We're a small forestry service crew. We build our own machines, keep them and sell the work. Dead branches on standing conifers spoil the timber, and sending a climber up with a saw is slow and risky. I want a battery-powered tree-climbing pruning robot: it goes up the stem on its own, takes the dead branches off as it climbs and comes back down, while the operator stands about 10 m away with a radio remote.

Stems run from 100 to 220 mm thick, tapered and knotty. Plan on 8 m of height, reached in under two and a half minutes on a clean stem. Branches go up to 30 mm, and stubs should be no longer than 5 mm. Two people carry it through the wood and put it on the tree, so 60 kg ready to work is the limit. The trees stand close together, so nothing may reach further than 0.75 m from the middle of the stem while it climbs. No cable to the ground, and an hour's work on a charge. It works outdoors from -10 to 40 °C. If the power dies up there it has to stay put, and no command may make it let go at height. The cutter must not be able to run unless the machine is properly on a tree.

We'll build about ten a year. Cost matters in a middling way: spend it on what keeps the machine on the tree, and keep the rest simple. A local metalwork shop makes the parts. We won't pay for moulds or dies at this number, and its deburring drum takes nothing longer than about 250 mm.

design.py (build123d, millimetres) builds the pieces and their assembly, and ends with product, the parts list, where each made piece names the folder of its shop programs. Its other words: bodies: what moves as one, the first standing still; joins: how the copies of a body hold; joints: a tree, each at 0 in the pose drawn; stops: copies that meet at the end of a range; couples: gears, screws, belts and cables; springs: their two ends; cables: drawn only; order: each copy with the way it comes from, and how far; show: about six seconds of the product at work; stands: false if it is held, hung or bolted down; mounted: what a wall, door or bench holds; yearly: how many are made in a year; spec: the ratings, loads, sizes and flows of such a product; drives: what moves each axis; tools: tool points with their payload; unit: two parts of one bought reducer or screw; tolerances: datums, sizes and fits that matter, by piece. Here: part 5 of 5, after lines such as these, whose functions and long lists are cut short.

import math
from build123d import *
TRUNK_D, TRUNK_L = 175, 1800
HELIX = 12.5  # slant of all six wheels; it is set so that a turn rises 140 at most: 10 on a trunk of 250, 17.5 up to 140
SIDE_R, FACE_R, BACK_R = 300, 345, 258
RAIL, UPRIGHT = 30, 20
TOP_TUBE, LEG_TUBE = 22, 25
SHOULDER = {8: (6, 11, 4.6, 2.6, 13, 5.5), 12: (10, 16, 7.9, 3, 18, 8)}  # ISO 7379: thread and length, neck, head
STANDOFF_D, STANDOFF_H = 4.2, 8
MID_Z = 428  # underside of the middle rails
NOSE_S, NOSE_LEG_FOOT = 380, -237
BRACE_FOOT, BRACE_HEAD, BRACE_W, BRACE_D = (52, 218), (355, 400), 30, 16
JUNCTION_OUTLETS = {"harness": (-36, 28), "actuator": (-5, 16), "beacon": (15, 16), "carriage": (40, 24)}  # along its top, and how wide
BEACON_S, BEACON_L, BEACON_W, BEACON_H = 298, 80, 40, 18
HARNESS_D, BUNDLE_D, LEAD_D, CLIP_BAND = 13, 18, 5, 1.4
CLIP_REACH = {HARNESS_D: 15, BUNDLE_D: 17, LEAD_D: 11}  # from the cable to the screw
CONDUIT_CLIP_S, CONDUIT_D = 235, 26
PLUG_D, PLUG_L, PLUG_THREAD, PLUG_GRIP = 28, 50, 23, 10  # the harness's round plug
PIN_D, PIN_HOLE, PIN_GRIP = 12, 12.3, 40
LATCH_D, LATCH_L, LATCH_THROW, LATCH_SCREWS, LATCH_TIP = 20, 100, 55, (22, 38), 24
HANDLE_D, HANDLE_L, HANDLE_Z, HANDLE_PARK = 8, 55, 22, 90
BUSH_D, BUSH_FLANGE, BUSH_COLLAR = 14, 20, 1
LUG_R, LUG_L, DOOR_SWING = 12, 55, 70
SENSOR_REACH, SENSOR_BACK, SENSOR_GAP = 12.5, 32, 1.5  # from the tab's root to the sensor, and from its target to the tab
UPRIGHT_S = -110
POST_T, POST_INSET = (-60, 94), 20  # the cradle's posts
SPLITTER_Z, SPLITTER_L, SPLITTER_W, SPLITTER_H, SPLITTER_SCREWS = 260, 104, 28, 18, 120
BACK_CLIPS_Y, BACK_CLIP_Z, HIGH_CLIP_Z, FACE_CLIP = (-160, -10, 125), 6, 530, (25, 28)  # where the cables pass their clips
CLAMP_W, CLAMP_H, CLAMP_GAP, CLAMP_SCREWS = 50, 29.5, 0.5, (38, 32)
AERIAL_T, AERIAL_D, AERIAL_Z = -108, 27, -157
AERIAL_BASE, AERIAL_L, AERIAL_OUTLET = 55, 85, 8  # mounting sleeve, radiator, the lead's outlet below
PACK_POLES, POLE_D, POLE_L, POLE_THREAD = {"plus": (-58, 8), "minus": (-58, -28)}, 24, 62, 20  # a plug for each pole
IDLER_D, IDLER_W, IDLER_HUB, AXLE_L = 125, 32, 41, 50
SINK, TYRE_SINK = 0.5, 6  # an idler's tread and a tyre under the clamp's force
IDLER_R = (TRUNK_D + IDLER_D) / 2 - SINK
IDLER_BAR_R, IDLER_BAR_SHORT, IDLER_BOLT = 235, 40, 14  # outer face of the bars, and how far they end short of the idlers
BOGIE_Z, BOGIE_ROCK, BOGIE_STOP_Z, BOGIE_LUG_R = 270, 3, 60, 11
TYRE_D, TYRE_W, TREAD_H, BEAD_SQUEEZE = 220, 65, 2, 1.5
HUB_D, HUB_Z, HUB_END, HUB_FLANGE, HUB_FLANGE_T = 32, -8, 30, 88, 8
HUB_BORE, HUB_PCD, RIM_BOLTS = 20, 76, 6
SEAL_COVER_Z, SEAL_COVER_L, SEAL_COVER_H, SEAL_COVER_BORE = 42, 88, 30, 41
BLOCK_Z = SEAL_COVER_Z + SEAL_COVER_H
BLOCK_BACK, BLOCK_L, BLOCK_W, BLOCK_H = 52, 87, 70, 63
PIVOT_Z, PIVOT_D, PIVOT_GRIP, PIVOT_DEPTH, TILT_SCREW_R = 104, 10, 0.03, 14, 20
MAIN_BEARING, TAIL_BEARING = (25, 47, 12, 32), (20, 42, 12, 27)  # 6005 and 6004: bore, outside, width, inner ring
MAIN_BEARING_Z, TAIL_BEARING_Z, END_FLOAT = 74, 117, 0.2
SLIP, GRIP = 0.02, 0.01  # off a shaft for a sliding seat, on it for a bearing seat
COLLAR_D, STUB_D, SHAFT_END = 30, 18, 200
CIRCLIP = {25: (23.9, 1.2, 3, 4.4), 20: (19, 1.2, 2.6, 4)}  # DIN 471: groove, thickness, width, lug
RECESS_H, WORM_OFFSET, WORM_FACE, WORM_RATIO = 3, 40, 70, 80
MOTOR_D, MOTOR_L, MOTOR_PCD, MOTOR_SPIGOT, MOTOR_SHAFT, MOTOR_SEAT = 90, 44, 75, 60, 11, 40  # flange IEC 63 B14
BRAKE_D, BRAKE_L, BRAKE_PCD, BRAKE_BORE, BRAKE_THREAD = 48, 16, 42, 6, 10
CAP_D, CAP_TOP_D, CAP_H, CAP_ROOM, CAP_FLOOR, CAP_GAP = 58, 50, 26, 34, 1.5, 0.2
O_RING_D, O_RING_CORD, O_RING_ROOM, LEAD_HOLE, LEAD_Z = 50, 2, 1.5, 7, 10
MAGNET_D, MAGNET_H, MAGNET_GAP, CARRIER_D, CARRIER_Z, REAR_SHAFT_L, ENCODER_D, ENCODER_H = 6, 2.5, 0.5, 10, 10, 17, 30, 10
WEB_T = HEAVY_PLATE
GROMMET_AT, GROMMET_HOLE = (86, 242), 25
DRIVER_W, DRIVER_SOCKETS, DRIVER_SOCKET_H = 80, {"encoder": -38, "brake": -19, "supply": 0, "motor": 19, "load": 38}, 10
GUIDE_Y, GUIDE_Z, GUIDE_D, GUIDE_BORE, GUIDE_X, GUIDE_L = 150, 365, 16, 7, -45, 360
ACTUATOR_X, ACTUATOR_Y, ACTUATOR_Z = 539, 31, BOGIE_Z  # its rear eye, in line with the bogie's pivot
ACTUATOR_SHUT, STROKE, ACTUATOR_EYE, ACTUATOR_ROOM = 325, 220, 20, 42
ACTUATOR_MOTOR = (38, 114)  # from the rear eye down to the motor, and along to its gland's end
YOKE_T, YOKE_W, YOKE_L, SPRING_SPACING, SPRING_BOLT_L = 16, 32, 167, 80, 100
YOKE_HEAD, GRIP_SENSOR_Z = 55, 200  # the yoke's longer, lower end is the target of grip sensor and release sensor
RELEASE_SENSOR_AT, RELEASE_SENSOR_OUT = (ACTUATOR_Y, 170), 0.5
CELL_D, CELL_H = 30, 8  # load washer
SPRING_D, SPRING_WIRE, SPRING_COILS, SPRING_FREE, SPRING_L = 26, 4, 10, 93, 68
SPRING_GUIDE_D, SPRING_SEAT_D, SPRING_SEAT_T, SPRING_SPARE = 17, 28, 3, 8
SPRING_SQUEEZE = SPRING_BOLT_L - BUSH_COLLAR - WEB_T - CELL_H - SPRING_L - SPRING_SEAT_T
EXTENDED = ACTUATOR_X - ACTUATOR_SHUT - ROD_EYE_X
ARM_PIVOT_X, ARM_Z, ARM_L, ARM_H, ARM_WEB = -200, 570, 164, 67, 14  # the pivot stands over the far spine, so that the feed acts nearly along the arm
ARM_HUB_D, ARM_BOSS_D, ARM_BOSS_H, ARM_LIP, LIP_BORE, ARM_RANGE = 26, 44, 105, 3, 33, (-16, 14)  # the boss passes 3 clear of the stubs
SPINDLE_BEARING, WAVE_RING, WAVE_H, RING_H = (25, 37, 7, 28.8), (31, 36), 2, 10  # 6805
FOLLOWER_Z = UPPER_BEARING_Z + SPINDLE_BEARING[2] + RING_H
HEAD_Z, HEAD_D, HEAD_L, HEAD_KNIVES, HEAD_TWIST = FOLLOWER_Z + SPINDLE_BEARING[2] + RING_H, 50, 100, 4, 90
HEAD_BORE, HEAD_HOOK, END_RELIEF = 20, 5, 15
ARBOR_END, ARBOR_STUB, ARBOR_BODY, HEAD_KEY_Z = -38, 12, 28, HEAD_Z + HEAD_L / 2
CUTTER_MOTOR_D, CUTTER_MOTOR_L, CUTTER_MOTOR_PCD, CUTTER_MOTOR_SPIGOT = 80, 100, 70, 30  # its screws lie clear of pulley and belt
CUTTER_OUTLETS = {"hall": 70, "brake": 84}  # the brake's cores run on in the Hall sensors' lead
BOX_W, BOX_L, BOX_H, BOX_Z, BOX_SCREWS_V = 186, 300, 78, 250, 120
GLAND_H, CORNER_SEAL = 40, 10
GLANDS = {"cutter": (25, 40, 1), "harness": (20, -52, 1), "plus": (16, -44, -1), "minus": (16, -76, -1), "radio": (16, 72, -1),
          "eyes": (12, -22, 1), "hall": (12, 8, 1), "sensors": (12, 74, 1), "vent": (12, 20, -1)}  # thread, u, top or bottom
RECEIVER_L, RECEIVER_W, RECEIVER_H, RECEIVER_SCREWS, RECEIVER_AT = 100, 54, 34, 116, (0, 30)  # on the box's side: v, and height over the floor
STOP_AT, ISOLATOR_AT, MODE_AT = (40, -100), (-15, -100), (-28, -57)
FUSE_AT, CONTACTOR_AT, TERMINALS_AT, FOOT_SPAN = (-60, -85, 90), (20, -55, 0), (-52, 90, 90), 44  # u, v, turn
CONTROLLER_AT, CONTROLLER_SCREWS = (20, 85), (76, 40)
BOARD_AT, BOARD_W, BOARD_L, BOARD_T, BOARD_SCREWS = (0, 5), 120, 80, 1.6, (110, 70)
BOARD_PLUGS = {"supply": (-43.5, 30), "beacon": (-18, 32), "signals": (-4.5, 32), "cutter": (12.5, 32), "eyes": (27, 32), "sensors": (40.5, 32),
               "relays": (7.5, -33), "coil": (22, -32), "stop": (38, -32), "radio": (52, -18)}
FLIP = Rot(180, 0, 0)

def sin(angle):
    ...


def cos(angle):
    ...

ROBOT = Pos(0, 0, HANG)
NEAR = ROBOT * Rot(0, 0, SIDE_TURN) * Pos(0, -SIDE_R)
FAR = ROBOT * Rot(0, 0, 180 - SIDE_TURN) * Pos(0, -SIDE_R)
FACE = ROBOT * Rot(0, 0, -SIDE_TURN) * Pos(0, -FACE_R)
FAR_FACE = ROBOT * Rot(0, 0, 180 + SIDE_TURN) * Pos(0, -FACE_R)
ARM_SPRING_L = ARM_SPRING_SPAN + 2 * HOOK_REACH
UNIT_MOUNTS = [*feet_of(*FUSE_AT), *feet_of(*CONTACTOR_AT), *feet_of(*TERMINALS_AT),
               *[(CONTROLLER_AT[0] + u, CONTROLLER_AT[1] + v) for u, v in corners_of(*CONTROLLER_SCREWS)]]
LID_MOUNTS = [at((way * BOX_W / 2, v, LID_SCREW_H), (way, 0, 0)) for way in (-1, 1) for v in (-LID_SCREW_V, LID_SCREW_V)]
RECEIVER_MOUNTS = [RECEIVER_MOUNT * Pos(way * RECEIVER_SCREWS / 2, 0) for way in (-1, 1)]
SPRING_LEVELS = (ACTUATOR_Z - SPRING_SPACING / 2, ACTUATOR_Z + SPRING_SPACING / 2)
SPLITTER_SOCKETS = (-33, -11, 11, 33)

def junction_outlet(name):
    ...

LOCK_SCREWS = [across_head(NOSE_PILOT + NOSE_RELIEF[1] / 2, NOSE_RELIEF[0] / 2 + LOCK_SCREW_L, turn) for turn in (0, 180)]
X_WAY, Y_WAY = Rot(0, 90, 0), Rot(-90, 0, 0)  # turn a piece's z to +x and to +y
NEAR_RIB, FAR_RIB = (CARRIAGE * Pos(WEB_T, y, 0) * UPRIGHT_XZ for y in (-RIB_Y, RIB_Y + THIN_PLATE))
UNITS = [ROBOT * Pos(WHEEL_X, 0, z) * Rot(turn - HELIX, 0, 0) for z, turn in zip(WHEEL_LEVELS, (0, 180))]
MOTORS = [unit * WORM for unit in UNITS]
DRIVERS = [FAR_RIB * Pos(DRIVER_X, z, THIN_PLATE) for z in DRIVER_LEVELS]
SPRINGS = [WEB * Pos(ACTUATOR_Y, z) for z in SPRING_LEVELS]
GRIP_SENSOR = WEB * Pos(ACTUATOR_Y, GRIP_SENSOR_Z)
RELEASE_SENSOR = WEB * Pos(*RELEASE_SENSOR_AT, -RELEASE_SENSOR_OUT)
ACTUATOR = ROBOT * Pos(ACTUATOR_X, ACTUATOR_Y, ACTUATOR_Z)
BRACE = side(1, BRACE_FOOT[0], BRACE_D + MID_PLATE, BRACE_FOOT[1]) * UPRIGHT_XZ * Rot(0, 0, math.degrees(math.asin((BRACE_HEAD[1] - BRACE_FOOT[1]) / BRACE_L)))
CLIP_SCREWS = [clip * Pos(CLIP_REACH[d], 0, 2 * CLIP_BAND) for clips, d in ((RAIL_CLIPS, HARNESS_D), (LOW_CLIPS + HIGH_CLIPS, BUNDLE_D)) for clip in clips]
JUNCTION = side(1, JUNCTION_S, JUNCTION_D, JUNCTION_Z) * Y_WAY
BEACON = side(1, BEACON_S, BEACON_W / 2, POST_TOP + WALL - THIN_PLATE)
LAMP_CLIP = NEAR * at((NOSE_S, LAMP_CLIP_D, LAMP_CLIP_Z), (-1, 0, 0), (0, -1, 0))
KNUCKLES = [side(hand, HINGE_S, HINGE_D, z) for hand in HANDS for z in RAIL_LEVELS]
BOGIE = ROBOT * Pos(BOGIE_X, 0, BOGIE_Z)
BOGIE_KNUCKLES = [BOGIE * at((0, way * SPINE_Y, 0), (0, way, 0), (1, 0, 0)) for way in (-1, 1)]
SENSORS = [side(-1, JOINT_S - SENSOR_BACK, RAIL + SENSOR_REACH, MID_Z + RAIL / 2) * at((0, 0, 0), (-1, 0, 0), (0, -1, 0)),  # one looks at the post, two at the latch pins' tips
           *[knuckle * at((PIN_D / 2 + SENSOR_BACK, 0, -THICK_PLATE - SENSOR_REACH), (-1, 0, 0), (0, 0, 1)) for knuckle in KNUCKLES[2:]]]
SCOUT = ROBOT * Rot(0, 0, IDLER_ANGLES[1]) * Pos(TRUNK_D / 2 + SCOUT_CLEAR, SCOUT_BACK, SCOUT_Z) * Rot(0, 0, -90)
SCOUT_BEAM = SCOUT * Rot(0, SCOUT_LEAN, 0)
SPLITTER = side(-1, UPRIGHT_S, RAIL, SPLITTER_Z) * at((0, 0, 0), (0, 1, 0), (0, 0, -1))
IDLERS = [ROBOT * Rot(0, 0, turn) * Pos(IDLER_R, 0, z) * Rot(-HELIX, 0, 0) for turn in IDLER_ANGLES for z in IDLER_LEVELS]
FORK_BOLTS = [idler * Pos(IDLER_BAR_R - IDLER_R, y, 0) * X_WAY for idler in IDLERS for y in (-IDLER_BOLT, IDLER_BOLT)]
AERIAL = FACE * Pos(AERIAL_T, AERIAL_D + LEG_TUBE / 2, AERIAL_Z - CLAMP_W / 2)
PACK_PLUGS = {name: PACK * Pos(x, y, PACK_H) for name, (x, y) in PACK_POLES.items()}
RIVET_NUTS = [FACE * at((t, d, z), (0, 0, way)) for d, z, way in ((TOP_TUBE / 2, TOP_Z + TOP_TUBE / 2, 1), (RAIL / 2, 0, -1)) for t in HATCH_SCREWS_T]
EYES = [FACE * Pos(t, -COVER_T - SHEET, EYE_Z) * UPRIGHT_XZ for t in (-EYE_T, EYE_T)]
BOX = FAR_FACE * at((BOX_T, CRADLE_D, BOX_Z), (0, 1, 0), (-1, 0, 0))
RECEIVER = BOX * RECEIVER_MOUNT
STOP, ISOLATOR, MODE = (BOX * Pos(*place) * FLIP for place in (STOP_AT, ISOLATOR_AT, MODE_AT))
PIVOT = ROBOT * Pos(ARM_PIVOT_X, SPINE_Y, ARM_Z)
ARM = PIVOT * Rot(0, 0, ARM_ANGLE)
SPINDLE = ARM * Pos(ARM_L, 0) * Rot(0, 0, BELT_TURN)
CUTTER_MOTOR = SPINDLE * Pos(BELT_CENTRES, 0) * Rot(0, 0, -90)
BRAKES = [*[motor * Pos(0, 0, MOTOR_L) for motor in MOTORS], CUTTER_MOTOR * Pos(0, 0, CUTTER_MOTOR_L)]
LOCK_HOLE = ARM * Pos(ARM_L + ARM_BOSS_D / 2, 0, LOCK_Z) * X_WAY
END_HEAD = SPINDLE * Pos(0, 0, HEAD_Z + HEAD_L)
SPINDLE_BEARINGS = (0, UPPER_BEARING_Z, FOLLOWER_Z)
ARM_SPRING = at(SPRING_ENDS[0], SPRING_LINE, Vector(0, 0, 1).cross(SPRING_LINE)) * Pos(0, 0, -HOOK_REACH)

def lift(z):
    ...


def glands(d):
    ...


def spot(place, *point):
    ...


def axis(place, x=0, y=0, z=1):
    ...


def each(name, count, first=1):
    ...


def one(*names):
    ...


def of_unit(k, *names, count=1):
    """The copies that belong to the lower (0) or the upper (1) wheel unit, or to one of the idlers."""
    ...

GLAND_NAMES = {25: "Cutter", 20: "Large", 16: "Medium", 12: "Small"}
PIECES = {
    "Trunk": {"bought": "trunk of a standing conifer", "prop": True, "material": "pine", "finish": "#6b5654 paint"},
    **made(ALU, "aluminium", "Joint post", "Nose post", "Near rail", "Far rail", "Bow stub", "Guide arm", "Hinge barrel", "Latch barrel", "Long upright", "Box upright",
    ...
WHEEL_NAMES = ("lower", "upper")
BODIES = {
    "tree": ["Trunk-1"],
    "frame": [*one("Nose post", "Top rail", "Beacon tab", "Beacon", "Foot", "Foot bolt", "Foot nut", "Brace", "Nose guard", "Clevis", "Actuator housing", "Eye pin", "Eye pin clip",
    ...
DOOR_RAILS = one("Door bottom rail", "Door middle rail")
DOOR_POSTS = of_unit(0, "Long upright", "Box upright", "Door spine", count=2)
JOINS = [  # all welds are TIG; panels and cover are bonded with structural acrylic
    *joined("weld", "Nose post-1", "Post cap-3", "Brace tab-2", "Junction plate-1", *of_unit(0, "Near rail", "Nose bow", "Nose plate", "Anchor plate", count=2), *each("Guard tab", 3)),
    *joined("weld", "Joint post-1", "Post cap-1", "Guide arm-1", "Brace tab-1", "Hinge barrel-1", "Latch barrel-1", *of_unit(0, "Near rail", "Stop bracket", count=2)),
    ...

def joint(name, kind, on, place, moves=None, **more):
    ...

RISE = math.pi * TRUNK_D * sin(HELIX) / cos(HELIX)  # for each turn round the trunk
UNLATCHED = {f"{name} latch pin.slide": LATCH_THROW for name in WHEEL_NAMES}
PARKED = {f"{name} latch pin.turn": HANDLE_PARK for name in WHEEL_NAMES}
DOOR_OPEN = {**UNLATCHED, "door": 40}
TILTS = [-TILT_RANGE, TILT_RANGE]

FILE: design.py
JOINTS = [
    joint("climb", "screw", "tree", ROBOT, "frame", pitch=-round(RISE, 1), range=[-1620, 720], holds_by=["Tyre-1", "Trunk-1"]),
    joint("clamp", "slide", "frame", ACTUATOR * X_WAY, "yoke", range=[EXTENDED - STROKE, EXTENDED]),  # the whole stroke, for trunks of 90 to 250
    joint("clamp spring", "slide", "yoke", SPRINGS[0], "carriage", range=[-SPRING_SQUEEZE, SPRING_SPARE], after={"clamp": 30}),
    *[joint(f"{name} tilt", "hinge", "carriage", UNITS[k] * Pos(-BLOCK_BACK, 0, PIVOT_Z) * X_WAY, f"{name} unit", range=TILTS, after={"clamp": 30},
            holds_by=[f"Tilt washer-{2 * k + 1}", "Carriage web-1"]) for k, name in enumerate(WHEEL_NAMES)],
    *[joint(f"{name} wheel", "hinge", f"{name} unit", place) for name, place in zip(WHEEL_NAMES, UNITS)],
    *[joint(f"{name} rotor", "hinge", f"{name} unit", place) for name, place in zip(WHEEL_NAMES, MOTORS)],
    *[joint(f"{name} latch pin", "turn-slide", "door", place, range={"slide": [0, LATCH_THROW], "turn": [0, HANDLE_PARK]}, after={f"{name} latch pin.slide": LATCH_THROW})
      for name, place in zip(WHEEL_NAMES, KNUCKLES[2:])],
    joint("door", "hinge", "frame", KNUCKLES[0], range=[0, DOOR_SWING], holds_by="hand", after=UNLATCHED),
    joint("bogie", "hinge", "door", BOGIE * Y_WAY, range=[-BOGIE_ROCK, BOGIE_ROCK], holds_by="load", after=DOOR_OPEN),  # the trunk sets it
    *[joint(f"fork {k + 1}", "hinge", "bogie", place * Pos(IDLER_BAR_R - IDLER_R, 0) * X_WAY, range=TILTS, after=DOOR_OPEN,
            holds_by=[f"Idler fork-{k + 1}", f"Idler tab-{k + 1}"]) for k, place in enumerate(IDLERS)],
    *[joint(f"idler {k + 1}", "hinge", f"fork {k + 1}", place) for k, place in enumerate(IDLERS)],
    joint("stop button", "slide", "door", STOP * FLIP, range=[0, 5]),
    joint("isolator key", "hinge", "door", ISOLATOR, range=[0, 90], holds_by=["Isolator key-1", "Isolator-1"]),
    joint("mode key", "hinge", "door", MODE, range=[0, 90], holds_by=["Mode key-1", "Mode switch-1"]),  # WORK as drawn, SET at the other end
    joint("cutter arm", "hinge", "door", PIVOT, range=list(ARM_RANGE), after=DOOR_OPEN),
    joint("spindle", "hinge", "cutter arm", SPINDLE),
    joint("cutter rotor", "hinge", "cutter arm", CUTTER_MOTOR),
    joint("bark follower", "hinge", "spindle", SPINDLE * lift(FOLLOWER_Z)),
]


def put(copies, way=None, travel=60, **more):
    copies = [copies] if isinstance(copies, str) else list(copies)
    return {"put": copies, **({"from": list(way), "travel": travel} if way else {}), **more}


def put_each(copies, places, travel=40, sign=1):
    """Each copy comes in along the z axis of its own place."""
    return [put(copy, axis(place, z=sign), travel) for copy, place in zip(copies, places)]


def group(name, *group_steps):
    return {"group": name, "steps": list(group_steps)}


ABOVE, BELOW, NOSE, TAIL, LEFT, RIGHT = (0, 0, 1), (0, 0, -1), (1, 0, 0), (-1, 0, 0), (0, -1, 0), (0, 1, 0)
NEAR_OUT, FAR_OUT, FACE_OUT, BOX_OUT = (axis(face, 0, -1, 0) for face in (NEAR, FAR, FACE, FAR_FACE))
NEAR_IN, FAR_IN, FACE_IN, BOX_IN = (axis(face, 0, 1, 0) for face in (NEAR, FAR, FACE, FAR_FACE))
NEAR_ON, NEAR_BACK, FAR_ON, FAR_BACK = axis(NEAR, 1, 0, 0), axis(NEAR, -1, 0, 0), axis(FAR, -1, 0, 0), axis(FAR, 1, 0, 0)
FACE_ON, FACE_BACK = axis(FACE, 1, 0, 0), axis(FACE, -1, 0, 0)


def brake_steps(k):
    """The wheels' brakes carry an encoder, the cutter's none."""
    way, encoded = axis(BRAKES[k]), k < len(WHEEL_NAMES)
    return [put(of_unit(k, "Brake body", "Brake disc"), way, 50), *[put(of_unit(k, "Magnet carrier", "Encoder magnet"), way, 30)] * encoded,
            group(f"brake cover {k + 1}", put(of_unit(k, "Brake cover")), put(of_unit(k, "Cover O-ring"), axis(BRAKES[k], z=-1), 20), put(of_unit(k, "Lead seal"), axis(BRAKES[k], -1, 0, 0), 20)),
            put(f"@brake cover {k + 1}", way, 50), *[put(of_unit(k, "Encoder"), way, 30)] * encoded, put(of_unit(k, "Brake screw, thread lock", count=3), way, 50)]


def wheel_unit_steps(k):
    inward, outward, key_way, motor_way = axis(UNITS[k]), axis(UNITS[k], z=-1), axis(UNITS[k], 0, 1, 0), axis(MOTORS[k])
    name = WHEEL_NAMES[k]

    def these(*names, count=1):
        return of_unit(k, *names, count=count)

    return group(
        f"{name} wheel unit",
        put(these("Bearing block")), put(these("Tilt dowel"), TAIL, 30),
        group(f"{name} shaft", put(these("Wheel shaft")), put(these("Main bearing inner", "Main bearing outer"), inward, 130), put(these("Main circlip"), inward, 120),
              put(these("Tail bearing inner", "Tail bearing outer"), inward, 90), put(these("Tail circlip"), inward, 70), put(these("Reducer key"), key_way, 30)),
        put(f"@{name} shaft", outward, 140),
        group(f"{name} seal", put(one(f"{name.title()} seal cover")), put(these("Shaft seal"), outward, 20)),
        put(f"@{name} seal", outward, 100), put(these("Hub key"), key_way, 60),
        put(these("Reducer case", "Reducer wheel", "Reducer worm", "Oil plug"), inward, 80), put(these("Reducer screw, thread lock", count=4), outward, 110),
        put(these("Wheel motor", "Wheel rotor"), motor_way, 50), put(these("Wheel motor screw, thread lock", count=4), motor_way, 70),
        *brake_steps(k),
        group(f"{name} wheel", put(these("Tyre")), put(f"Rim half-{2 * k + 2}", outward, 60), put(f"Rim half-{2 * k + 1}", inward, 60),
              put(these("Wheel hub"), inward, 60), put(these("Rim screw, thread lock", count=RIM_BOLTS), outward, 60)),
        put(f"@{name} wheel", outward, 80), put(these("End washer"), outward, 50), put(these("Hub screw, thread lock"), outward, 60))


def idler_steps(k):
    idler, bolts = IDLERS[k], FORK_BOLTS[2 * k]
    inward, outward = axis(bolts, z=-1), axis(bolts)
    return [put(of_unit(k, "Idler fork"), inward, 40), put(of_unit(k, "Fork washer", count=2), outward, 40), put(of_unit(k, "Fork bolt", count=2), outward, 50),
            put(of_unit(k, "Fork nut", count=2), inward, 110), put(of_unit(k, "Idler wheel", "Idler tread"), inward, 90),
            put(of_unit(k, "Idler axle"), axis(idler), 80), put(of_unit(k, "Axle nut"), axis(idler, z=-1), 30)]


MAIN_WELDMENT = group(
    "main weldment",
    put("Nose post-1"), put(each("Anchor plate", 2), NEAR_ON), put(each("Guard tab", 3), NEAR_ON), put(["Brace tab-2", "Junction plate-1"], NEAR_BACK), put(each("Near rail", 2), NEAR_BACK),
    put("Joint post-1", NEAR_BACK), put("Brace tab-1", NEAR_ON), put(each("Nose plate", 2), NEAR_IN, 80), put(each("Far rail", 2), FAR_OUT),
    put("Bow stub-1", BELOW), put(each("Nose bow", 2), NOSE),
    put("Joint post-2", FAR_BACK), put(each("Guide arm", 2), TAIL), put(each("Guide gusset", 4), TAIL), put(each("Guide plate", 2), TAIL), put(each("Guide hanger", 2), BELOW),
    put([*one("Hinge barrel", "Latch barrel"), *each("Stop bracket", 2)], NEAR_BACK), put(each("Latch barrel", 2, 2), FAR_BACK),
    put(each("Post cap", 3), ABOVE), put("Top rail-1", ABOVE), put("Beacon tab-1", BELOW))

CARRIAGE_STEPS = group(
    "carriage",
    put("Carriage web-1"), put(one("Near rib", "Far rib"), NOSE), put(each("Web bush", 2), TAIL), put("Grommet-1", LEFT), put("Grip sensor-1", NOSE), put("Grip sensor nut-1", NOSE, 70),
    put("Release sensor-1", NOSE), put("Release sensor nut-1", NOSE, 70),
    put(each("Wheel driver", 2), NOSE, 120), put(each("Driver screw, thread lock", 8), RIGHT), put(each("Linear bush", 2), NOSE), put(each("Linear bush screw, thread lock", 8), NOSE),
    put(each("Load washer", 2), NOSE, 120), put(each("Clamp spring", 2), NOSE, 120), put(each("Spring guide", 2), NOSE, 120), put(each("Spring bolt, thread lock", 2), NOSE, 150), put("Yoke-1", TAIL),
    wheel_unit_steps(0), put("@lower wheel unit", NOSE, 160), wheel_unit_steps(1), put("@upper wheel unit", NOSE, 160),
    put(each("Tilt washer", 4), TAIL, 80), put(each("Tilt screw", 4), TAIL, 80))

MAIN_STEPS = group(
    "main frame",
    MAIN_WELDMENT, put("@main weldment"),
    put(["Barrel bush-1", "Barrel bush-3"], path=[[0, 0, 11.2], [40 * c for c in NEAR_OUT]]), put(["Barrel bush-5", "Barrel bush-7"], ABOVE, 30),
    put([f"Barrel bush-{n}" for n in (2, 4, 6, 8)], BELOW, 30), put(each("Post plug", 2), BELOW), put(each("Post screw", 2), NEAR_BACK, 30), put(each("Post screw", 2, 3), FAR_BACK, 30),
    put("Top rail plug-1", NEAR_BACK), put("Top rail plug-2", FAR_BACK), put("Foot-1", BELOW), put("Foot bolt-1", NEAR_BACK), put("Foot nut-1", NEAR_ON),
    put("Junction box-1", NEAR_IN), put(each("Junction screw, nylon patch", 4), NEAR_IN), put("Harness plug-1", ABOVE, 30),
    CARRIAGE_STEPS, put("@carriage", ABOVE, 850), put(each("Guide rod", 2), TAIL, GUIDE_L + 15), put(each("Guide screw, thread lock", 2), NOSE, 40),
    group("actuator", put(one("Actuator housing", "Actuator rod")), put("Clevis-1", NOSE), put("Eye pin-1", LEFT), put("Eye pin clip-1", RIGHT, 30)),
    put("@actuator", NOSE, 490), put(each("Clevis screw, thread lock", 2), BELOW, 40), put(each("Clevis screw, thread lock", 2, 3), ABOVE, 40), put("Eye pin-2", LEFT), put("Eye pin clip-2", RIGHT, 30),
    group("brace", put("Brace-1"), put(each("Harness clip", 2), NEAR_IN), put(each("Clip screw", 2), NEAR_OUT), put(each("Clip nut", 2), NEAR_IN)),
    put("@brace", NEAR_OUT), put(each("Brace screw, thread lock", 2), NEAR_OUT), put("Beacon-1", BELOW), put(each("Beacon screw", 2), ABOVE),
    put("Harness clip-3", ABOVE, 30), put("Rail clip screw-1", ABOVE, 30), put("Lamp lead clip-1", NEAR_BACK, 20), put("Nose post screw-1", NEAR_BACK, 30), put("Nose post screw-2", NEAR_ON, 30),
    put("Near panel-1", NEAR_OUT), put("Far panel-1", FAR_OUT), put("Nose guard-1", NOSE, 120), put(each("Guard screw, thread lock", 3), NEAR_OUT))

DOOR_WELDMENT = group(
    "door weldment",
    put(DOOR_RAILS[0]), put(["Hinge lug-1", "Hinge lug-3"], BELOW), put(["Stop lug-1", "Latch lug-1"], ABOVE), put([*DOOR_POSTS, "Holder post-1"], ABOVE), put("Holder cap-1", ABOVE),
    put(DOOR_RAILS[1], ABOVE), put(["Hinge lug-2", "Hinge lug-4"], BELOW), put(["Stop lug-2", "Latch lug-2"], ABOVE), put("Sensor tab-1", FAR_IN), put(each("Sensor tab", 2, 2), BELOW),
    put(each("Bogie lug", 4), NOSE), put(["Cutter post-1", *each("Short upright", 3)], ABOVE), put("Cutter bracket-1", NOSE), put("Door top rail-1", ABOVE), put("Branch sensor tab-1", BELOW),
    put(["Rear leg-1", *each("Cradle post", 2)], BELOW), put("Aerial plate-1", FACE_BACK), put(each("Cradle arm", 2), FACE_IN), put("Cradle tie-1", BELOW),
    put(each("Gusset", 2), FACE_IN, 120), put("Stay plate-1", ABOVE), put("Battery bay-1", FACE_IN, 140))

BOGIE_STEPS = group(
    "bogie",
    put("Bogie beam-1"), put("Idler bar-1", RIGHT), put("Idler bar-2", LEFT), put(each("Idler tab", 4), TAIL), put(["Bogie barrel-1", "Latch barrel-4"], TAIL),
    put(each("Bogie stop", 2), ABOVE), put(each("Bogie stop", 2, 3), BELOW),
    put(["Barrel bush-9", "Barrel bush-12"], LEFT, 15), put(["Barrel bush-10", "Barrel bush-11"], RIGHT, 15), *[step for k in range(4) for step in idler_steps(k)])

BOX_STEPS = group(
    "control box",
    put("Control tray-1"), put(each("Unit nut", len(UNIT_MOUNTS)), BOX_OUT), put(each("Board standoff", 4), BOX_OUT), put(each("Box nut", 4), BOX_IN, 90),
    *put_each(each("Lid nut", 4), [BOX * mount for mount in LID_MOUNTS], sign=-1),
    *put_each(each("Receiver nut", 2), [BOX * mount for mount in RECEIVER_MOUNTS], sign=-1), put(each("Corner seal", 4), in_place="poured"),
    put("Radio receiver-1", axis(RECEIVER)), put(each("Receiver screw, nylon patch", 2), axis(RECEIVER)),
    *put_each([*one("Cutter gland", "Large gland"), *of_unit(0, "Medium gland", "Small gland", count=3), "Vent plug-1"], [mount for d in GLAND_NAMES for mount in glands(d)]),
    *[step for d, size in GLAND_NAMES.items() for step in put_each(each(f"{size} gland nut", len(glands(d))), glands(d), sign=-1)],
    put(one("Stop button body", "Stop button head"), BOX_OUT), put("Stop button nut-1", BOX_IN, 90), put("Stop button contacts-1", BOX_IN, 90),
    put("Isolator-1", BOX_IN, 100), put("Isolator nut-1", BOX_OUT), put("Isolator key-1", BOX_OUT),
    put(one("Mode switch", "Mode key"), BOX_OUT), put("Mode switch nut-1", BOX_IN, 90), put("Mode switch contacts-1", BOX_IN, 90),
    put(one("Main fuse", "Contactor", "Terminal block", "Cutter controller"), BOX_IN, 90), put(each("Unit screw, thread lock", len(UNIT_MOUNTS)), BOX_IN, 90),
    put("Control board-1", BOX_IN, 90), put(each("Board screw", 4), BOX_IN, 90),
    group("lid", put("Control lid-1"), put("Lid gasket-1", BOX_OUT)), put("@lid", BOX_IN), *put_each(each("Lid screw, thread lock", 4), [BOX * mount for mount in LID_MOUNTS]))

CUTTER_STEPS = group(
    "cutter",
    put("Cutter arm-1"), put("Arm bush-1", ABOVE), put("Arm bush-2", BELOW),
    group("arbor", put("Arbor-1"), put(of_unit(0, "Spindle bearing inner", "Spindle bearing outer"), BELOW, 50), put(of_unit(1, "Spindle bearing inner", "Spindle bearing outer"), ABOVE, 170)),
    put("Wave spring-1", BELOW, 110), put("@arbor", BELOW, 270), put("Motor plate-1", BELOW), put(each("Motor plate screw, thread lock", 2), BELOW),
    put(one("Cutter motor", "Cutter rotor"), ABOVE, 120), *brake_steps(2), put("Pulley key-1", axis(SPINDLE, 0, 1, 0), 20),
    # The belt is looped round the two loose pulleys, and the three slide on together; then the motor is drawn back in its slots and screwed tight
    group("belt drive", put(one("Spindle pulley", "Motor pulley")), put("Belt-1", in_place="wound")), put("@belt drive", BELOW),
    *put_each(each("Pulley screw, thread lock", 2), [SPINDLE * X_WAY, CUTTER_MOTOR * X_WAY], 30), put(each("Cutter motor screw, thread lock", 4), BELOW),
    put("Chip guard-1", BELOW), put(each("Chip guard screw, thread lock", 3), BELOW), put("Spacer ring-1", ABOVE, 170),
    group("follower", put("Bark follower-1"), put(of_unit(2, "Spindle bearing inner", "Spindle bearing outer"), BELOW, 30), put("Follower snap ring-1", BELOW, 20)),
    put("@follower", ABOVE, 170), put("Spacer ring-2", ABOVE, 150), put("Head key-1", axis(SPINDLE, 0, 1, 0), 30), put("Cutter head-1", ABOVE, 140), put("End cutter head-1", ABOVE),
    *put_each(each("Head lock screw, thread lock", 2), [END_HEAD * screw for screw in LOCK_SCREWS], 30), put("Lock hole plug-1", axis(LOCK_HOLE), 20))

BATTERY_PATH = [[0, 0, 205], [300 * c for c in FACE_IN]]  # over the lower idler and out through the open frame
DOOR_STEPS = group(
    "door",
    DOOR_WELDMENT, put("@door weldment"),
    *put_each(each("Rivet nut", 4), RIVET_NUTS), put(["Rail plug-1", "Rail plug-3", "Top rail plug-3"], NEAR_ON), put(["Rail plug-2", "Rail plug-4", "Top rail plug-4"], FAR_ON),
    put([f"Sensor nut-{n}" for n in (2, 4, 6)], path=[[8 * c for c in FAR_BACK], [60 * c for c in FAR_IN]]),
    put(each("Latch sensor", 3), FAR_ON, 80), put([f"Sensor nut-{n}" for n in (1, 3, 5)], FAR_ON),
    group("branch sensor", put("Sensor hood-1"), put("Branch sensor nut-1", axis(SCOUT_BEAM)), put("Branch sensor-1", axis(SCOUT_BEAM, z=-1), 30), put("Branch sensor nut-2", axis(SCOUT_BEAM, z=-1), 70)),
    put("@branch sensor", axis(SCOUT, 1, 0, 0)), put(each("Hood washer", 2), ABOVE, 30), put(each("Hood screw, thread lock", 2), ABOVE, 30),
    put("Leg bar-1", FACE_ON), put(each("Leg bar washer", 2), FACE_ON), put(each("Leg bar bolt", 2), FACE_ON),
    put(each("Leg bar sleeve", 2), FACE_BACK, 40), put(each("Leg bar nut", 2), FACE_BACK, 30),
    put("Front leg-1", BELOW, 200), put("Tube clamp-1", FACE_ON), put(each("Tube clamp screw", 4), FACE_ON), put(each("Leg plug", 2), BELOW), put("Leg plug-3", ABOVE),
    put("Aerial-1", FACE_IN), put("Tube clamp-2", FACE_IN), put(each("Tube clamp screw", 4, 5), FACE_IN),
    BOX_STEPS, put("@control box", BOX_IN, 100), put(each("Box screw, thread lock", 4), BOX_OUT), put("Sensor splitter-1", FAR_ON), put(each("Splitter screw", 2), FAR_IN, 30),
    CUTTER_STEPS, put("@cutter", path=[[0, -90, 0], [0, 0, 150]]), put("Arm pivot bolt-1", ABOVE, 110), put("Arm pivot nut-1", BELOW, 30), put("Arm stop screw, thread lock-1", ABOVE, 30),
    put("Arm spring-1", BELOW, 30), put("Spring pin, thread lock-1", BELOW, 40), put("Spring anchor-1", BELOW, 35), put("Spring anchor nut, thread lock-1", ABOVE, 30), put("Battery pad-1", ABOVE, 120),
    put("Harness clip-4", ABOVE, 30), put("Harness clip-5", NEAR_IN, 30), put(each("Cable clip", 5), NOSE, 30), *put_each(each("Rail clip screw", 7, 2), CLIP_SCREWS[1:], 30),
    BOGIE_STEPS, put("@bogie", NOSE, 300), *put_each(each("Bogie bolt", 2), BOGIE_KNUCKLES, 70), *put_each(each("Bogie nut", 2), BOGIE_KNUCKLES, 30, -1),
    put("Door cover-1", FACE_OUT, 400), put(each("Cover screw", 4), TAIL),
    put("Battery-1", path=BATTERY_PATH), put(each("Battery plug", 2), ABOVE, 30), put("Battery holder-1", ABOVE, 30), put("Holder screw-1", ABOVE, 30),
    group("hatch", put("Battery hatch-1"), put(of_unit(0, "Eye lamp", "Eye lens"), FACE_OUT), put(of_unit(1, "Eye lamp", "Eye lens"), FACE_OUT), put(each("Eye lamp nut", 2), FACE_IN)),
    put("@hatch", FACE_OUT), put(each("Hatch screw", 2), ABOVE), put(each("Hatch screw", 2, 3), BELOW))

ORDER = [put("Trunk-1"), MAIN_STEPS, put("@main frame", NOSE, 200), DOOR_STEPS, put("@door", path=[[-15, 0, 0], [70 * c for c in NEAR_BACK], [-300, 0, 0]]),
         put(each("Hinge bolt", 2), ABOVE, 100), put(each("Hinge nut", 2), BELOW, 30), *[put(of_unit(k, "Latch housing", "Latch pin"), path=[[0, 0, 63], [80 * c for c in FAR_OUT]]) for k in (0, 1)],
         put(each("Latch screw, thread lock", 4), ABOVE, 30), put(each("Door stop washer", 2), ABOVE, 30), put(each("Door stop screw, thread lock", 2), ABOVE, 30)]


def cable(d, *stops, finish="black rubber"):
    """Each stop is a body, a place, and points in that place's coordinates."""
    points = [(body, Vector(spot(place, *point))) for body, place, *run in stops for point in run]
    legs = [(b[1] - a[1]).normalized() for a, b in zip(points, points[1:])]
    ways = [(before + after).normalized() for before, after in zip([legs[0], *legs], [*legs, legs[-1]])]
    return {"d": d, "finish": finish, "through": [[body, list(point), [round(c, 3) for c in way]] for (body, point), way in zip(points, ways)]}


def laid(d, *stops, finish="black rubber"):
    """A cable along straight legs, with bends of three diameters' radius; between two bodies it finds its own line."""
    points = [(body, Vector(spot(place, *point))) for body, place, *run in stops for point in run]
    legs = [(b[1] - a[1]).normalized() for a, b in zip(points, points[1:])]
    through = [(*points[0], legs[0])]
    for (last, _), (body, corner), (coming, _), before, after in zip(points, points[1:], points[2:], legs, legs[1:]):
        half = before.get_angle(after) / 2
        reach, middle = 3 * d * sin(half) / cos(half), (body, corner, (before + after).normalized())
        if half > 20:
            middle = (body, corner + (after - before).normalized() * 3 * d * (1 / cos(half) - 1), middle[2])
        entry, leaving = [(body, corner - before * reach, before)], [(body, corner + after * reach, after)]
        through += entry * (half > 3 and last == body) + [middle] * (not 3 < half <= 20) + leaving * (half > 3 and coming == body)
    through.append((*points[-1], legs[-1]))
    return {"d": d, "finish": finish, "through": [[body, [round(c, 2) for c in point], [round(c, 3) for c in way]] for body, point, way in through]}


def gland(name, *outside):
    """Points on a gland's axis, so far outside the box's wall."""
    _, u, way = GLANDS[name]
    return [(u, way * (BOX_L / 2 + out), GLAND_H) for out in outside]


def wire(*points, d=4, colour="red"):
    return laid(d, ("door", BOX, *points), finish=f"{colour} plastic")


def heavy_wire(*points, colour="red"):
    return wire(*points, d=7.5, colour=colour)


def plug(name, height, aside=0):
    """Straight up from one of the board's plugs."""
    u, v = BOARD_PLUGS[name]
    return [(BOARD_AT[0] + u + aside, BOARD_AT[1] + v, z) for z in (STANDOFF_H + BOARD_T, height)]


def by(middle, u, v, z):
    return middle[0] + u, middle[1] + v, z


def wheel_cables(k):
    body, motor, driver = f"{WHEEL_NAMES[k]} unit", MOTORS[k], DRIVERS[k]

    def into(name, reach):
        return [(DRIVER_W / 2 + 10 + out, DRIVER_SOCKETS[name], DRIVER_SOCKET_H) for out in (reach, 0)]

    def from_motor(d, name, r, z, corner, reach):
        return laid(d, (body, motor, (-r, 0, z), (-corner, 0, z)), ("carriage", driver, *into(name, reach)))

    return [from_motor(7, "motor", MOTOR_D / 2 + 8, MOTOR_L / 2, (100, 81)[k], 28),
            from_motor(4, "brake", BRAKE_D / 2, MOTOR_L + LEAD_Z, 70, 16),
            from_motor(3, "encoder", ENCODER_D / 2, MOTOR_L + CAP_H + 6, 46, 12),
            laid(3, ("carriage", SPRINGS[k], *[(y, 0, WEB_T + CELL_H / 2) for y in (CELL_D / 2, CELL_D)]), ("carriage", driver, (66, DRIVER_SOCKETS["load"], 43), *into("load", 16))),
            laid(8, ("carriage", NEAR_RIB, (*GROMMET_AT, -12), (*GROMMET_AT, -36)), ("carriage", driver, (122, 0, 108), (122, 0, 50), *into("supply", 36)))]


def battery_cable(name, aside, *inside):
    x, y = RAIL - BACK_R + BUNDLE_D / 2 + CLIP_BAND + aside, BACK_CLIPS_Y[0] - 40
    top = spot(ROBOT.inverse() * PACK_PLUGS[name], 0, 0, POLE_L)
    return laid(8, ("door", ROBOT, top, (*top[:2], top[2] + 26), (x, y, top[2] + 26), (x, y, BACK_CLIP_Z), (x, BACK_CLIPS_Y[-1] + 30 - aside, BACK_CLIP_Z)),
                ("door", BOX, *gland(name, BOX_Z - BOX_L / 2 - BACK_CLIP_Z, -22), *inside))


def sensor_lead(k, sensor, end, corner, reach, *between, first=()):
    return laid(4, ("door", sensor, (0, 0, end + 1), (0, 0, end - corner)), *first, ("door", FAR, *between),
                ("door", SPLITTER, *[(SPLITTER_SOCKETS[k], SPLITTER_W / 2 + 14 + out, SPLITTER_H / 2) for out in (reach, 0)]))


ON_BRACE = (CLIP_REACH[HARNESS_D] - BRACE_W / 4, -HARNESS_D / 2 - CLIP_BAND)
CONDUIT_Z, IN_CLIP_X = MID_Z + RAIL - ON_BRACE[1], RAIL - BACK_R + BUNDLE_D / 2 + CLIP_BAND
ON_RAIL_Z, AERIAL_LEAD = MID_Z + RAIL + 3, (POST_T[0] - UPRIGHT / 2 - 5, AERIAL_D + LEG_TUBE / 2)
UPRIGHT_CLIP = (UPRIGHT_S + CLIP_REACH[HARNESS_D], RAIL - ON_BRACE[1])
SENSOR_END, STUD_Z = SENSOR_BACK - SENSOR_GAP - 58, 54
OUTLETS = {name: JUNCTION * junction_outlet(name) for name in JUNCTION_OUTLETS}

# Supply: 25.2 V, 756 Wh from the battery (100 A, 180 A for 10 s) by 2 x 16 mm2, each with a 120 A plug. The loads add up to 85 A in work and 125 A at the cutter's peak.
# Plus goes through the slow 100 A fuse and the isolator to the contactor, and minus straight to the terminal block. The frame carries no current.
# - 24 V control, 2 A, from the contactor's input stud through a 3 A fuse in the lead: control board, lamps, sensors, receiver.
# - 24 V power, from the contactor to the terminal block: cutter controller (50 A, 90 A peak; 3 x 10 mm2 to the motor, and a lead for its Hall sensors and brake) and,
#   on the way fused at 40 A, both wheel drivers (15 A each at most; 30 A in a motor's leads as it starts) and the actuator (3 A, fused at 5 A in the junction box).
# - 5 V, 1 A, made on the control board: microcontroller and CAN. The drivers feed their own encoders and load washers.
# The harness (2 x 6 mm2, 6 x 0.5 mm2 and a CAN pair) runs in clips round the door, crosses the hinge with a slack loop and plugs into the junction box,
# where the leads of actuator and beacon leave it; then it loops to the carriage. Each wheel driver has a keyed socket each for supply, motor, brake, encoder and load washer.
# Five wired chains, none through the microcontroller; the receiver's stop relays open at the transmitter's mushroom and when the link is lost:
# - stop button's first contact, first stop relay, contactor's coil: without it all drives are dead and the three brakes fall in; the cutter stands in 0.6 s;
# - stop button's second contact, second stop relay, WORK contact of the mode switch, safe torque off of both wheel drivers and of the cutter controller;
# - door sensor, both latch pin sensors, the receiver's function relay (a key switch on the transmitter), the cutter controller's second safe torque off.
#   The wheels turn only when the three sensors and the load washers report it closed;
# - grip sensor, which is on while the yoke stands 4 off the web (780 N), the cutter controller's enable. So the knives stay dead until the robot grips;
# - release sensor, which is on while the yoke stands 8.5 off the web (1000 N), the actuator's enable for retracting. So the clamp can't let go at height.
#   At SET, with the key in a hand on the ground, the switch feeds the actuator's enable itself, and wheels and cutter are dead.
# The branch sensor's beam passes 6 to 12 off the bark, 40 over the knives' end, and finds each branch and stub two thirds of a turn before they do. There the feed
# drops from 550 to 20 mm/s, at which a branch of 35 takes 0.9 kW; a rise of the cutter's current drops it too.
# With a blinded sensor, or at 15% of the charge, the robot comes down by itself.
# Without power it stays where it is; a climber slings it by the joint posts and cranks the actuator back.
# Cables of several cores are drawn as one line, and where they split as their branches
CABLES = [
    battery_cable("plus", 4.2, by(FUSE_AT, 0, -20, 38), by(FUSE_AT, 0, -10, 38)),
    battery_cable("minus", -4.2, (-80, -60, STUD_Z), (-80, TERMINALS_AT[1] + 8, STUD_Z), by(TERMINALS_AT, -2, 8, STUD_Z)),
    heavy_wire(by(FUSE_AT, 2, 7, 38.5), by(ISOLATOR_AT, -14, 2, 43)),
    heavy_wire(by(ISOLATOR_AT, 12, 3, 44), by(CONTACTOR_AT, -16, -23, STUD_Z), by(CONTACTOR_AT, -9, -2, STUD_Z)),
    heavy_wire(by(CONTACTOR_AT, 8, 2, STUD_Z), by(CONTACTOR_AT, 2, 35, 60), by(TERMINALS_AT, 22, -40, 60), by(TERMINALS_AT, 1, -10, STUD_Z)),
    *[heavy_wire(by(TERMINALS_AT, 2, v, STUD_Z), by(TERMINALS_AT, 20, v, STUD_Z), by(TERMINALS_AT, 42, v, 44), colour=colour) for v, colour in ((-8, "red"), (8, "black"))],
    wire(by(STOP_AT, 5, 18, 36), *plug("stop", 36)[::-1]),
    wire(*plug("coil", 36), by(CONTACTOR_AT, 2, 15, 36)),
    wire(*plug("cutter", 36), by(CONTROLLER_AT, -8, -26, 36)),
    *[wire(*plug(name, 28), (u, 58, 28), (u, v, 28), *gland("harness", -12)) for name, u, v in (("beacon", -30, 110), ("signals", -20, 114))],
    wire(by(CONTACTOR_AT, -10, 1, STUD_Z), by(CONTACTOR_AT, -25, 20, STUD_Z), *plug("supply", 46, -2.5)[::-1]),
    wire(by(TERMINALS_AT, 6, -15, 34), *plug("supply", 34, 2.5)[::-1], colour="black"),
    wire(by(MODE_AT, -5, 18, 36), (-31, 20, 36), (-31, 112, 36), *gland("harness", -12)),
    wire(by(MODE_AT, 5, 18, 40), by(MODE_AT, 5, 50, 40), by(CONTROLLER_AT, -18, -60, 40), by(CONTROLLER_AT, -18, -26, 40)),
    wire(*plug("relays", 45, 2.5), (52, -34, 46), *gland("radio", -70)),
    wire(*plug("relays", 32, -2.5), by(MODE_AT, 5, 35, 32), by(MODE_AT, 5, 18, 32)),
    laid(HARNESS_D, ("door", BOX, by(TERMINALS_AT, 0, 15, GLAND_H), *gland("harness", 62)),
         ("door", ROBOT, *[(IN_CLIP_X, y, HIGH_CLIP_Z - 2.2) for y in (150, -150)]), ("door", FACE, *[(t, FACE_CLIP[1], CONDUIT_Z) for t in (-40, 85)]),
         ("door", NEAR, (-160, 48, CONDUIT_Z), (*UPRIGHT_CLIP, 390), (*UPRIGHT_CLIP, 225), (-35, 92, 150)), ("frame", NEAR, (45, 92, 160)),
         ("frame", BRACE, (45, *ON_BRACE), (275, *ON_BRACE)), ("frame", OUTLETS["harness"], (0, 0, PLUG_L))),
    cable(HARNESS_D, ("frame", OUTLETS["carriage"], (0, 0, 29), (0, 0, 90)),
          ("frame", NEAR, (366, 41, 370), (369, 43, 415), (356, 42, 452), (320, 34, CONDUIT_Z + 2), *[(s, CONDUIT_D, CONDUIT_Z) for s in (CONDUIT_CLIP_S + 10, CONDUIT_CLIP_S - 10, 185)],
           (142, 30, 490), (132, 34, 530), (147, 38, 564), (176, 44, 576), (204, 50, 554), (212, 56, 510)),
          ("carriage", NEAR_RIB, (72, 420, 14), (50, 350, 14), (26, 300, 26), (24, 262, 40), (50, 244, 48), (77, 242, 30), (*GROMMET_AT, 3), (*GROMMET_AT, -12))),
    *wheel_cables(0), *wheel_cables(1),
    laid(4, ("carriage", GRIP_SENSOR, (0, 0, 58), (0, 0, WEB_T + GROMMET_AT[0])), ("carriage", NEAR_RIB, (GROMMET_AT[0], GRIP_SENSOR_Z, -70), (*GROMMET_AT, -36), (*GROMMET_AT, -12))),
    laid(4, ("carriage", RELEASE_SENSOR, (0, 0, 58), (0, 0, RELEASE_SENSOR_OUT + WEB_T + GROMMET_AT[0])),
         ("carriage", NEAR_RIB, (GROMMET_AT[0], RELEASE_SENSOR_AT[1], -70), (*GROMMET_AT, -36), (*GROMMET_AT, -12))),
    laid(LEAD_D, ("frame", OUTLETS["actuator"], (0, 0, 21), (0, 0, 60)),
         ("frame", ACTUATOR, (-ACTUATOR_MOTOR[1] - 24, -50, -ACTUATOR_MOTOR[0]), *[(-ACTUATOR_MOTOR[1] - out, 0, -ACTUATOR_MOTOR[0]) for out in (24, -1)])),
    laid(LEAD_D, ("frame", OUTLETS["beacon"], (0, 0, 21), (0, 0, 130)), ("frame", NEAR, (NOSE_S - 4, 56, 400), (NOSE_S - 4, 56, 500)),
         ("frame", LAMP_CLIP, *[(-CLIP_REACH[LEAD_D], y, LEAD_D / 2 + CLIP_BAND) for y in (-45, 30)]),
         ("frame", BEACON, (BEACON_L / 2 - 1, 4, -8))),
    laid(16, ("door", BOX, by(CONTROLLER_AT, 20, 26, GLAND_H), *gland("cutter", 80)), ("door", ROBOT, (-165, 232, 525)),
         ("cutter arm", CUTTER_MOTOR, *[(-CUTTER_MOTOR_D / 2 - out, 0, CUTTER_MOTOR_L / 2) for out in (90, 7)])),
    laid(5, ("door", BOX, by(CONTROLLER_AT, -12, 26, GLAND_H), *gland("hall", 60)), ("door", ROBOT, (-183, 236, 505)),
         ("cutter arm", CUTTER_MOTOR, *[(-CUTTER_MOTOR_D / 2 - out, 0, CUTTER_OUTLETS["hall"]) for out in (106, 7)])),
    laid(4, ("cutter arm", BRAKES[2], *[(-r, 0, LEAD_Z) for r in (BRAKE_D / 2, CUTTER_MOTOR_D / 2 + 22)]),
         ("cutter arm", CUTTER_MOTOR, *[(-CUTTER_MOTOR_D / 2 - out, 0, CUTTER_OUTLETS["brake"]) for out in (22, 7)])),
    laid(4, ("door", BOX, *plug("eyes", 68), (GLANDS["eyes"][1], 104, 68), *gland("eyes", -20, 45)), ("door", ROBOT, (-170, 208, 500), *[(IN_CLIP_X + 2.3, y, HIGH_CLIP_Z + 6.2) for y in (150, -150)]),
         ("door", EYES[0], (-6, 0, -70), (-6, 0, -34))),
    laid(4, ("door", EYES[0], (6, 0, -34), (6, 0, -58)), ("door", EYES[1], (-6, 0, -58), (-6, 0, -34))),
    laid(5, ("door", BOX, *plug("sensors", GLAND_H), *gland("sensors", -95, 50)), ("door", SPLITTER, (-200, -4, 13), (-SPLITTER_L / 2 + 1, -4, 13))),
    sensor_lead(0, SENSORS[0], SENSOR_END, 26, 14, (94, 36, 345), (68, 39, 322)),
    sensor_lead(1, SENSORS[2], SENSOR_END, 12, 22, (98, 12, 335), (60, 28, 300)),
    sensor_lead(2, SCOUT_BEAM, -68, 20, 30, (200, 15, ON_RAIL_Z), (150, 15, ON_RAIL_Z + 12), (124, 36, ON_RAIL_Z + 12), (102, 36, 440), (102, 34, 360), (92, 52, 335), (52, 48, 290),
                first=[("door", NEAR, (-95, 40, 500), (-160, 48, CONDUIT_Z + 10)), ("door", FACE, *[(t, FACE_CLIP[1], CONDUIT_Z + 10) for t in (85, -40)]),
                       ("door", ROBOT, *[(IN_CLIP_X - 2.3, y, HIGH_CLIP_Z + 6.2) for y in (-150, 150)], (-232, 205, 480)), ("door", FAR_FACE, *[(t, 15, ON_RAIL_Z) for t in (60, -95)])]),
    sensor_lead(3, SENSORS[1], SENSOR_END, 14, 14, (100, 38, -17), (100, 38, 150), (68, 39, 190)),
    laid(6, ("door", BOX, *plug("radio", GLAND_H), *gland("radio", -100, 48)), ("door", RECEIVER, (-BOX_L / 2 - 48, 17, RECEIVER_H / 2), (-RECEIVER_L / 2 - 13, 17, RECEIVER_H / 2))),
    laid(4, ("door", RECEIVER, (-RECEIVER_L / 2 - 13, -17, RECEIVER_H / 2), (-205, -17, RECEIVER_H / 2)), ("door", BOX, (80, -215, 14), (60, -BOX_Z, 6), (-60, -BOX_Z, 6)),
         ("door", ROBOT, *[(IN_CLIP_X, y, BACK_CLIP_Z - 6.5) for y in (185, -180)]),
         ("door", FACE, *[(*AERIAL_LEAD, z) for z in (BACK_CLIP_Z - 6.5, AERIAL_Z - CLAMP_W / 2 - 22)]), ("door", AERIAL, (0, 0, -22), (0, 0, 1 - AERIAL_OUTLET))),
]

WHEEL_TURN = round(360 * TRUNK_D / cos(HELIX) / (TYRE_D - TYRE_SINK))  # degrees for each turn round the trunk
IDLER_TURN = round(360 * TRUNK_D / cos(HELIX) / IDLER_D)


def climbing(turns, spindle=0):
    return {"climb": -360 * turns, "lower wheel": -WHEEL_TURN * turns, "upper wheel": WHEEL_TURN * turns, "spindle": spindle,
            **{f"idler {k}": -IDLER_TURN * turns for k in range(1, 5)}}


def seat(z, size, d, x=0, ra=0.8):
    return {"at": [x, 0, z], "d": d, "size": size, "ra": ra}


TOLERANCES = {  # the clearance or grip of each seat is in its drawn size, so that its limits lie evenly about it
    "Wheel shaft": {"general": "ISO 2768-mK", "features": [
        seat(HUB_END - 2, "js6", HUB_BORE - SLIP), seat(SEAL_COVER_Z + 3, "h9", COLLAR_D, ra=0.4), seat(SHAFT_END - 5, "js6", STUB_D - SLIP),
        *[feature for z, (d, _, width, _) in ((MAIN_BEARING_Z, MAIN_BEARING), (TAIL_BEARING_Z, TAIL_BEARING))
          for feature in (seat(z + 5, "js6", d + GRIP), seat(z + width + 0.6, "h11", CIRCLIP[d][0], ra=3.2), seat(z + width + 3, "js6", d - SLIP))]]},
    "Arbor": {"general": "ISO 2768-mK", "features": [
        seat(ARBOR_END + 2, "js6", ARBOR_STUB - SLIP), seat(HEAD_Z + 10, "js6", HEAD_BORE - SLIP),
        *[seat(z, "js6", SPINDLE_BEARING[0] - SLIP) for z in (-5, HEAD_Z - 6)], *[seat(z + 3, "js6", SPINDLE_BEARING[0] + GRIP) for z in SPINDLE_BEARINGS[:2]]]},
    "Wheel hub": {"general": "ISO 2768-mK", "features": [seat(HUB_END / 2, "H7", HUB_BORE)]},
    "Bearing block": {"general": "ISO 2768-mK", "features": [seat(z - BLOCK_Z + 5, "H7", bearing[1]) for z, bearing in ((MAIN_BEARING_Z, MAIN_BEARING), (TAIL_BEARING_Z, TAIL_BEARING))]},
    "Cutter arm": {"general": "ISO 2768-mK", "features": [seat(ARM_H / 2, "H7", SPINDLE_BEARING[1], ARM_L)]},
    "Bark follower": {"general": "ISO 2768-mK", "features": [seat(-SPINDLE_BEARING[2] / 2, "H6", SPINDLE_BEARING[1] - SLIP)]},
    "Carriage web": {"features": [{"at": [ACTUATOR_Y, z, WEB_T / 2], "d": BUSH_D, "size": "H7", "position": 0.08} for z in SPRING_LEVELS]},
    "Yoke": {"features": [{"at": [way * SPRING_SPACING / 2, 0, -YOKE_T / 2], "d": SHOULDER[PIN_D][0], "position": 0.08} for way in (-1, 1)]},
}

product = {
    "name": "Tree climbing pruning robot",
    "yearly": 10,
    "pieces": PIECES,
    "bodies": BODIES,
    "joins": JOINS,
    "joints": JOINTS,

    "stops": [{"joint": "door", "at": DOOR_SWING, "between": ["Stop lug-1", "Door stop screw, thread lock-1"]},
              {"joint": "clamp spring", "at": SPRING_SPARE, "between": ["Spring guide-1", "Load washer-1"]},
              {"joint": "clamp spring", "at": -SPRING_SQUEEZE, "between": ["Yoke-1", "Web bush-1"]},
              *[{"joint": f"{name} tilt", "at": end, "between": [f"Tilt screw-{2 * k + 1}", "Carriage web-1"]} for k, name in enumerate(WHEEL_NAMES) for end in TILTS],
              *[{"joint": f"fork {k + 1}", "at": end, "between": [f"Fork bolt-{2 * k + 1}", f"Idler tab-{k + 1}"]} for k in range(4) for end in TILTS],
              *[{"joint": "bogie", "at": way * BOGIE_ROCK, "between": [f"Bogie stop-{2 + way}", "Door spine-1"]} for way in (-1, 1)],
              *[{"joint": "cutter arm", "at": end, "between": ["Arm stop screw, thread lock-1", "Cutter bracket-1"]} for end in ARM_RANGE]],
    "couples": [*[{"follows": f"{name} rotor", "drive": f"{name} wheel", "ratio": WORM_RATIO, "between": of_unit(k, "Reducer worm", "Reducer wheel"), "unit": True}
                  for k, name in enumerate(WHEEL_NAMES)],
                {"follows": "cutter rotor", "drive": "spindle", "between": ["Motor pulley-1", "Spindle pulley-1"], "belt": "Belt-1"}],
    "springs": [*[{"copy": f"Clamp spring-{k + 1}", "from": ["carriage", spot(place, 0, 0, WEB_T + CELL_H)], "to": ["yoke", spot(place, 0, 0, WEB_T + CELL_H + SPRING_L)]}
                  for k, place in enumerate(SPRINGS)],
                {"copy": "Arm spring-1", "from": ["door", spot(ARM_SPRING)], "to": ["cutter arm", spot(ARM_SPRING, 0, 0, ARM_SPRING_L)]}],
    # A wheel needs 18 N m in a cut, and 25 as an idler meets a stub. At that creep the worm's efficiency is 0.34, and 0.95 N m x 80 gives 25;
    # from rest, at 0.28, the motor's 1.5 N m give the reducer's 33, to which the drivers hold the peak
    "drives": [*[{"joint": f"{name} wheel", "by": of_unit(k, "Wheel motor", "Wheel rotor"), "rated": 25, "peak": 33, "speed": 225, "brake": True} for k, name in enumerate(WHEEL_NAMES)],
               {"joint": "clamp", "by": ["Actuator housing-1", "Actuator rod-1"], "rated": 1500, "peak": 1500, "speed": 6, "brake": True},
               {"joint": "spindle", "by": ["Cutter motor-1", "Cutter rotor-1"], "rated": 1.5, "peak": 3, "speed": 36000, "brake": True}],
    "tools": [{"on": "End cutter head-1", "at": spot(SPINDLE, 0, 0, HEAD_Z + HEAD_L), "payload_kg": 0}],
    "order": ORDER,
    "stands": False,  # it hangs on the tree; two people lift it on and hold it until the clamp grips, and off the tree it is laid down
    "mounted": ["Trunk-1"],
    "show": [{"move": climbing(1.25, 3600), "seconds": 2, "steady": True},
             {"move": climbing(1.375, 9000), "seconds": 1.2, "steady": True},
             {"move": climbing(0, 9000), "seconds": 1.8},
             {"move": {"clamp": 60}, "seconds": 0.6},
             {"move": UNLATCHED, "seconds": 0.3},
             {"move": PARKED, "seconds": 0.3},
             {"move": {"door": 55}, "seconds": 0.8}],
    "cables": CABLES,
    "tolerances": TOLERANCES,
    "spec": {"grams": 45000,
             "volts": 24, "watts": 1400, "run_hours": 1,  # 1400 W in a cut, about 600 W on average
             "use": "outdoor", "celsius": [-10, 40], "rpm": 6000,
             "loads": [{"on": "Cutter head-1", "newtons": 100, "way": axis(ARM, 1, 0, 0)}]},
}
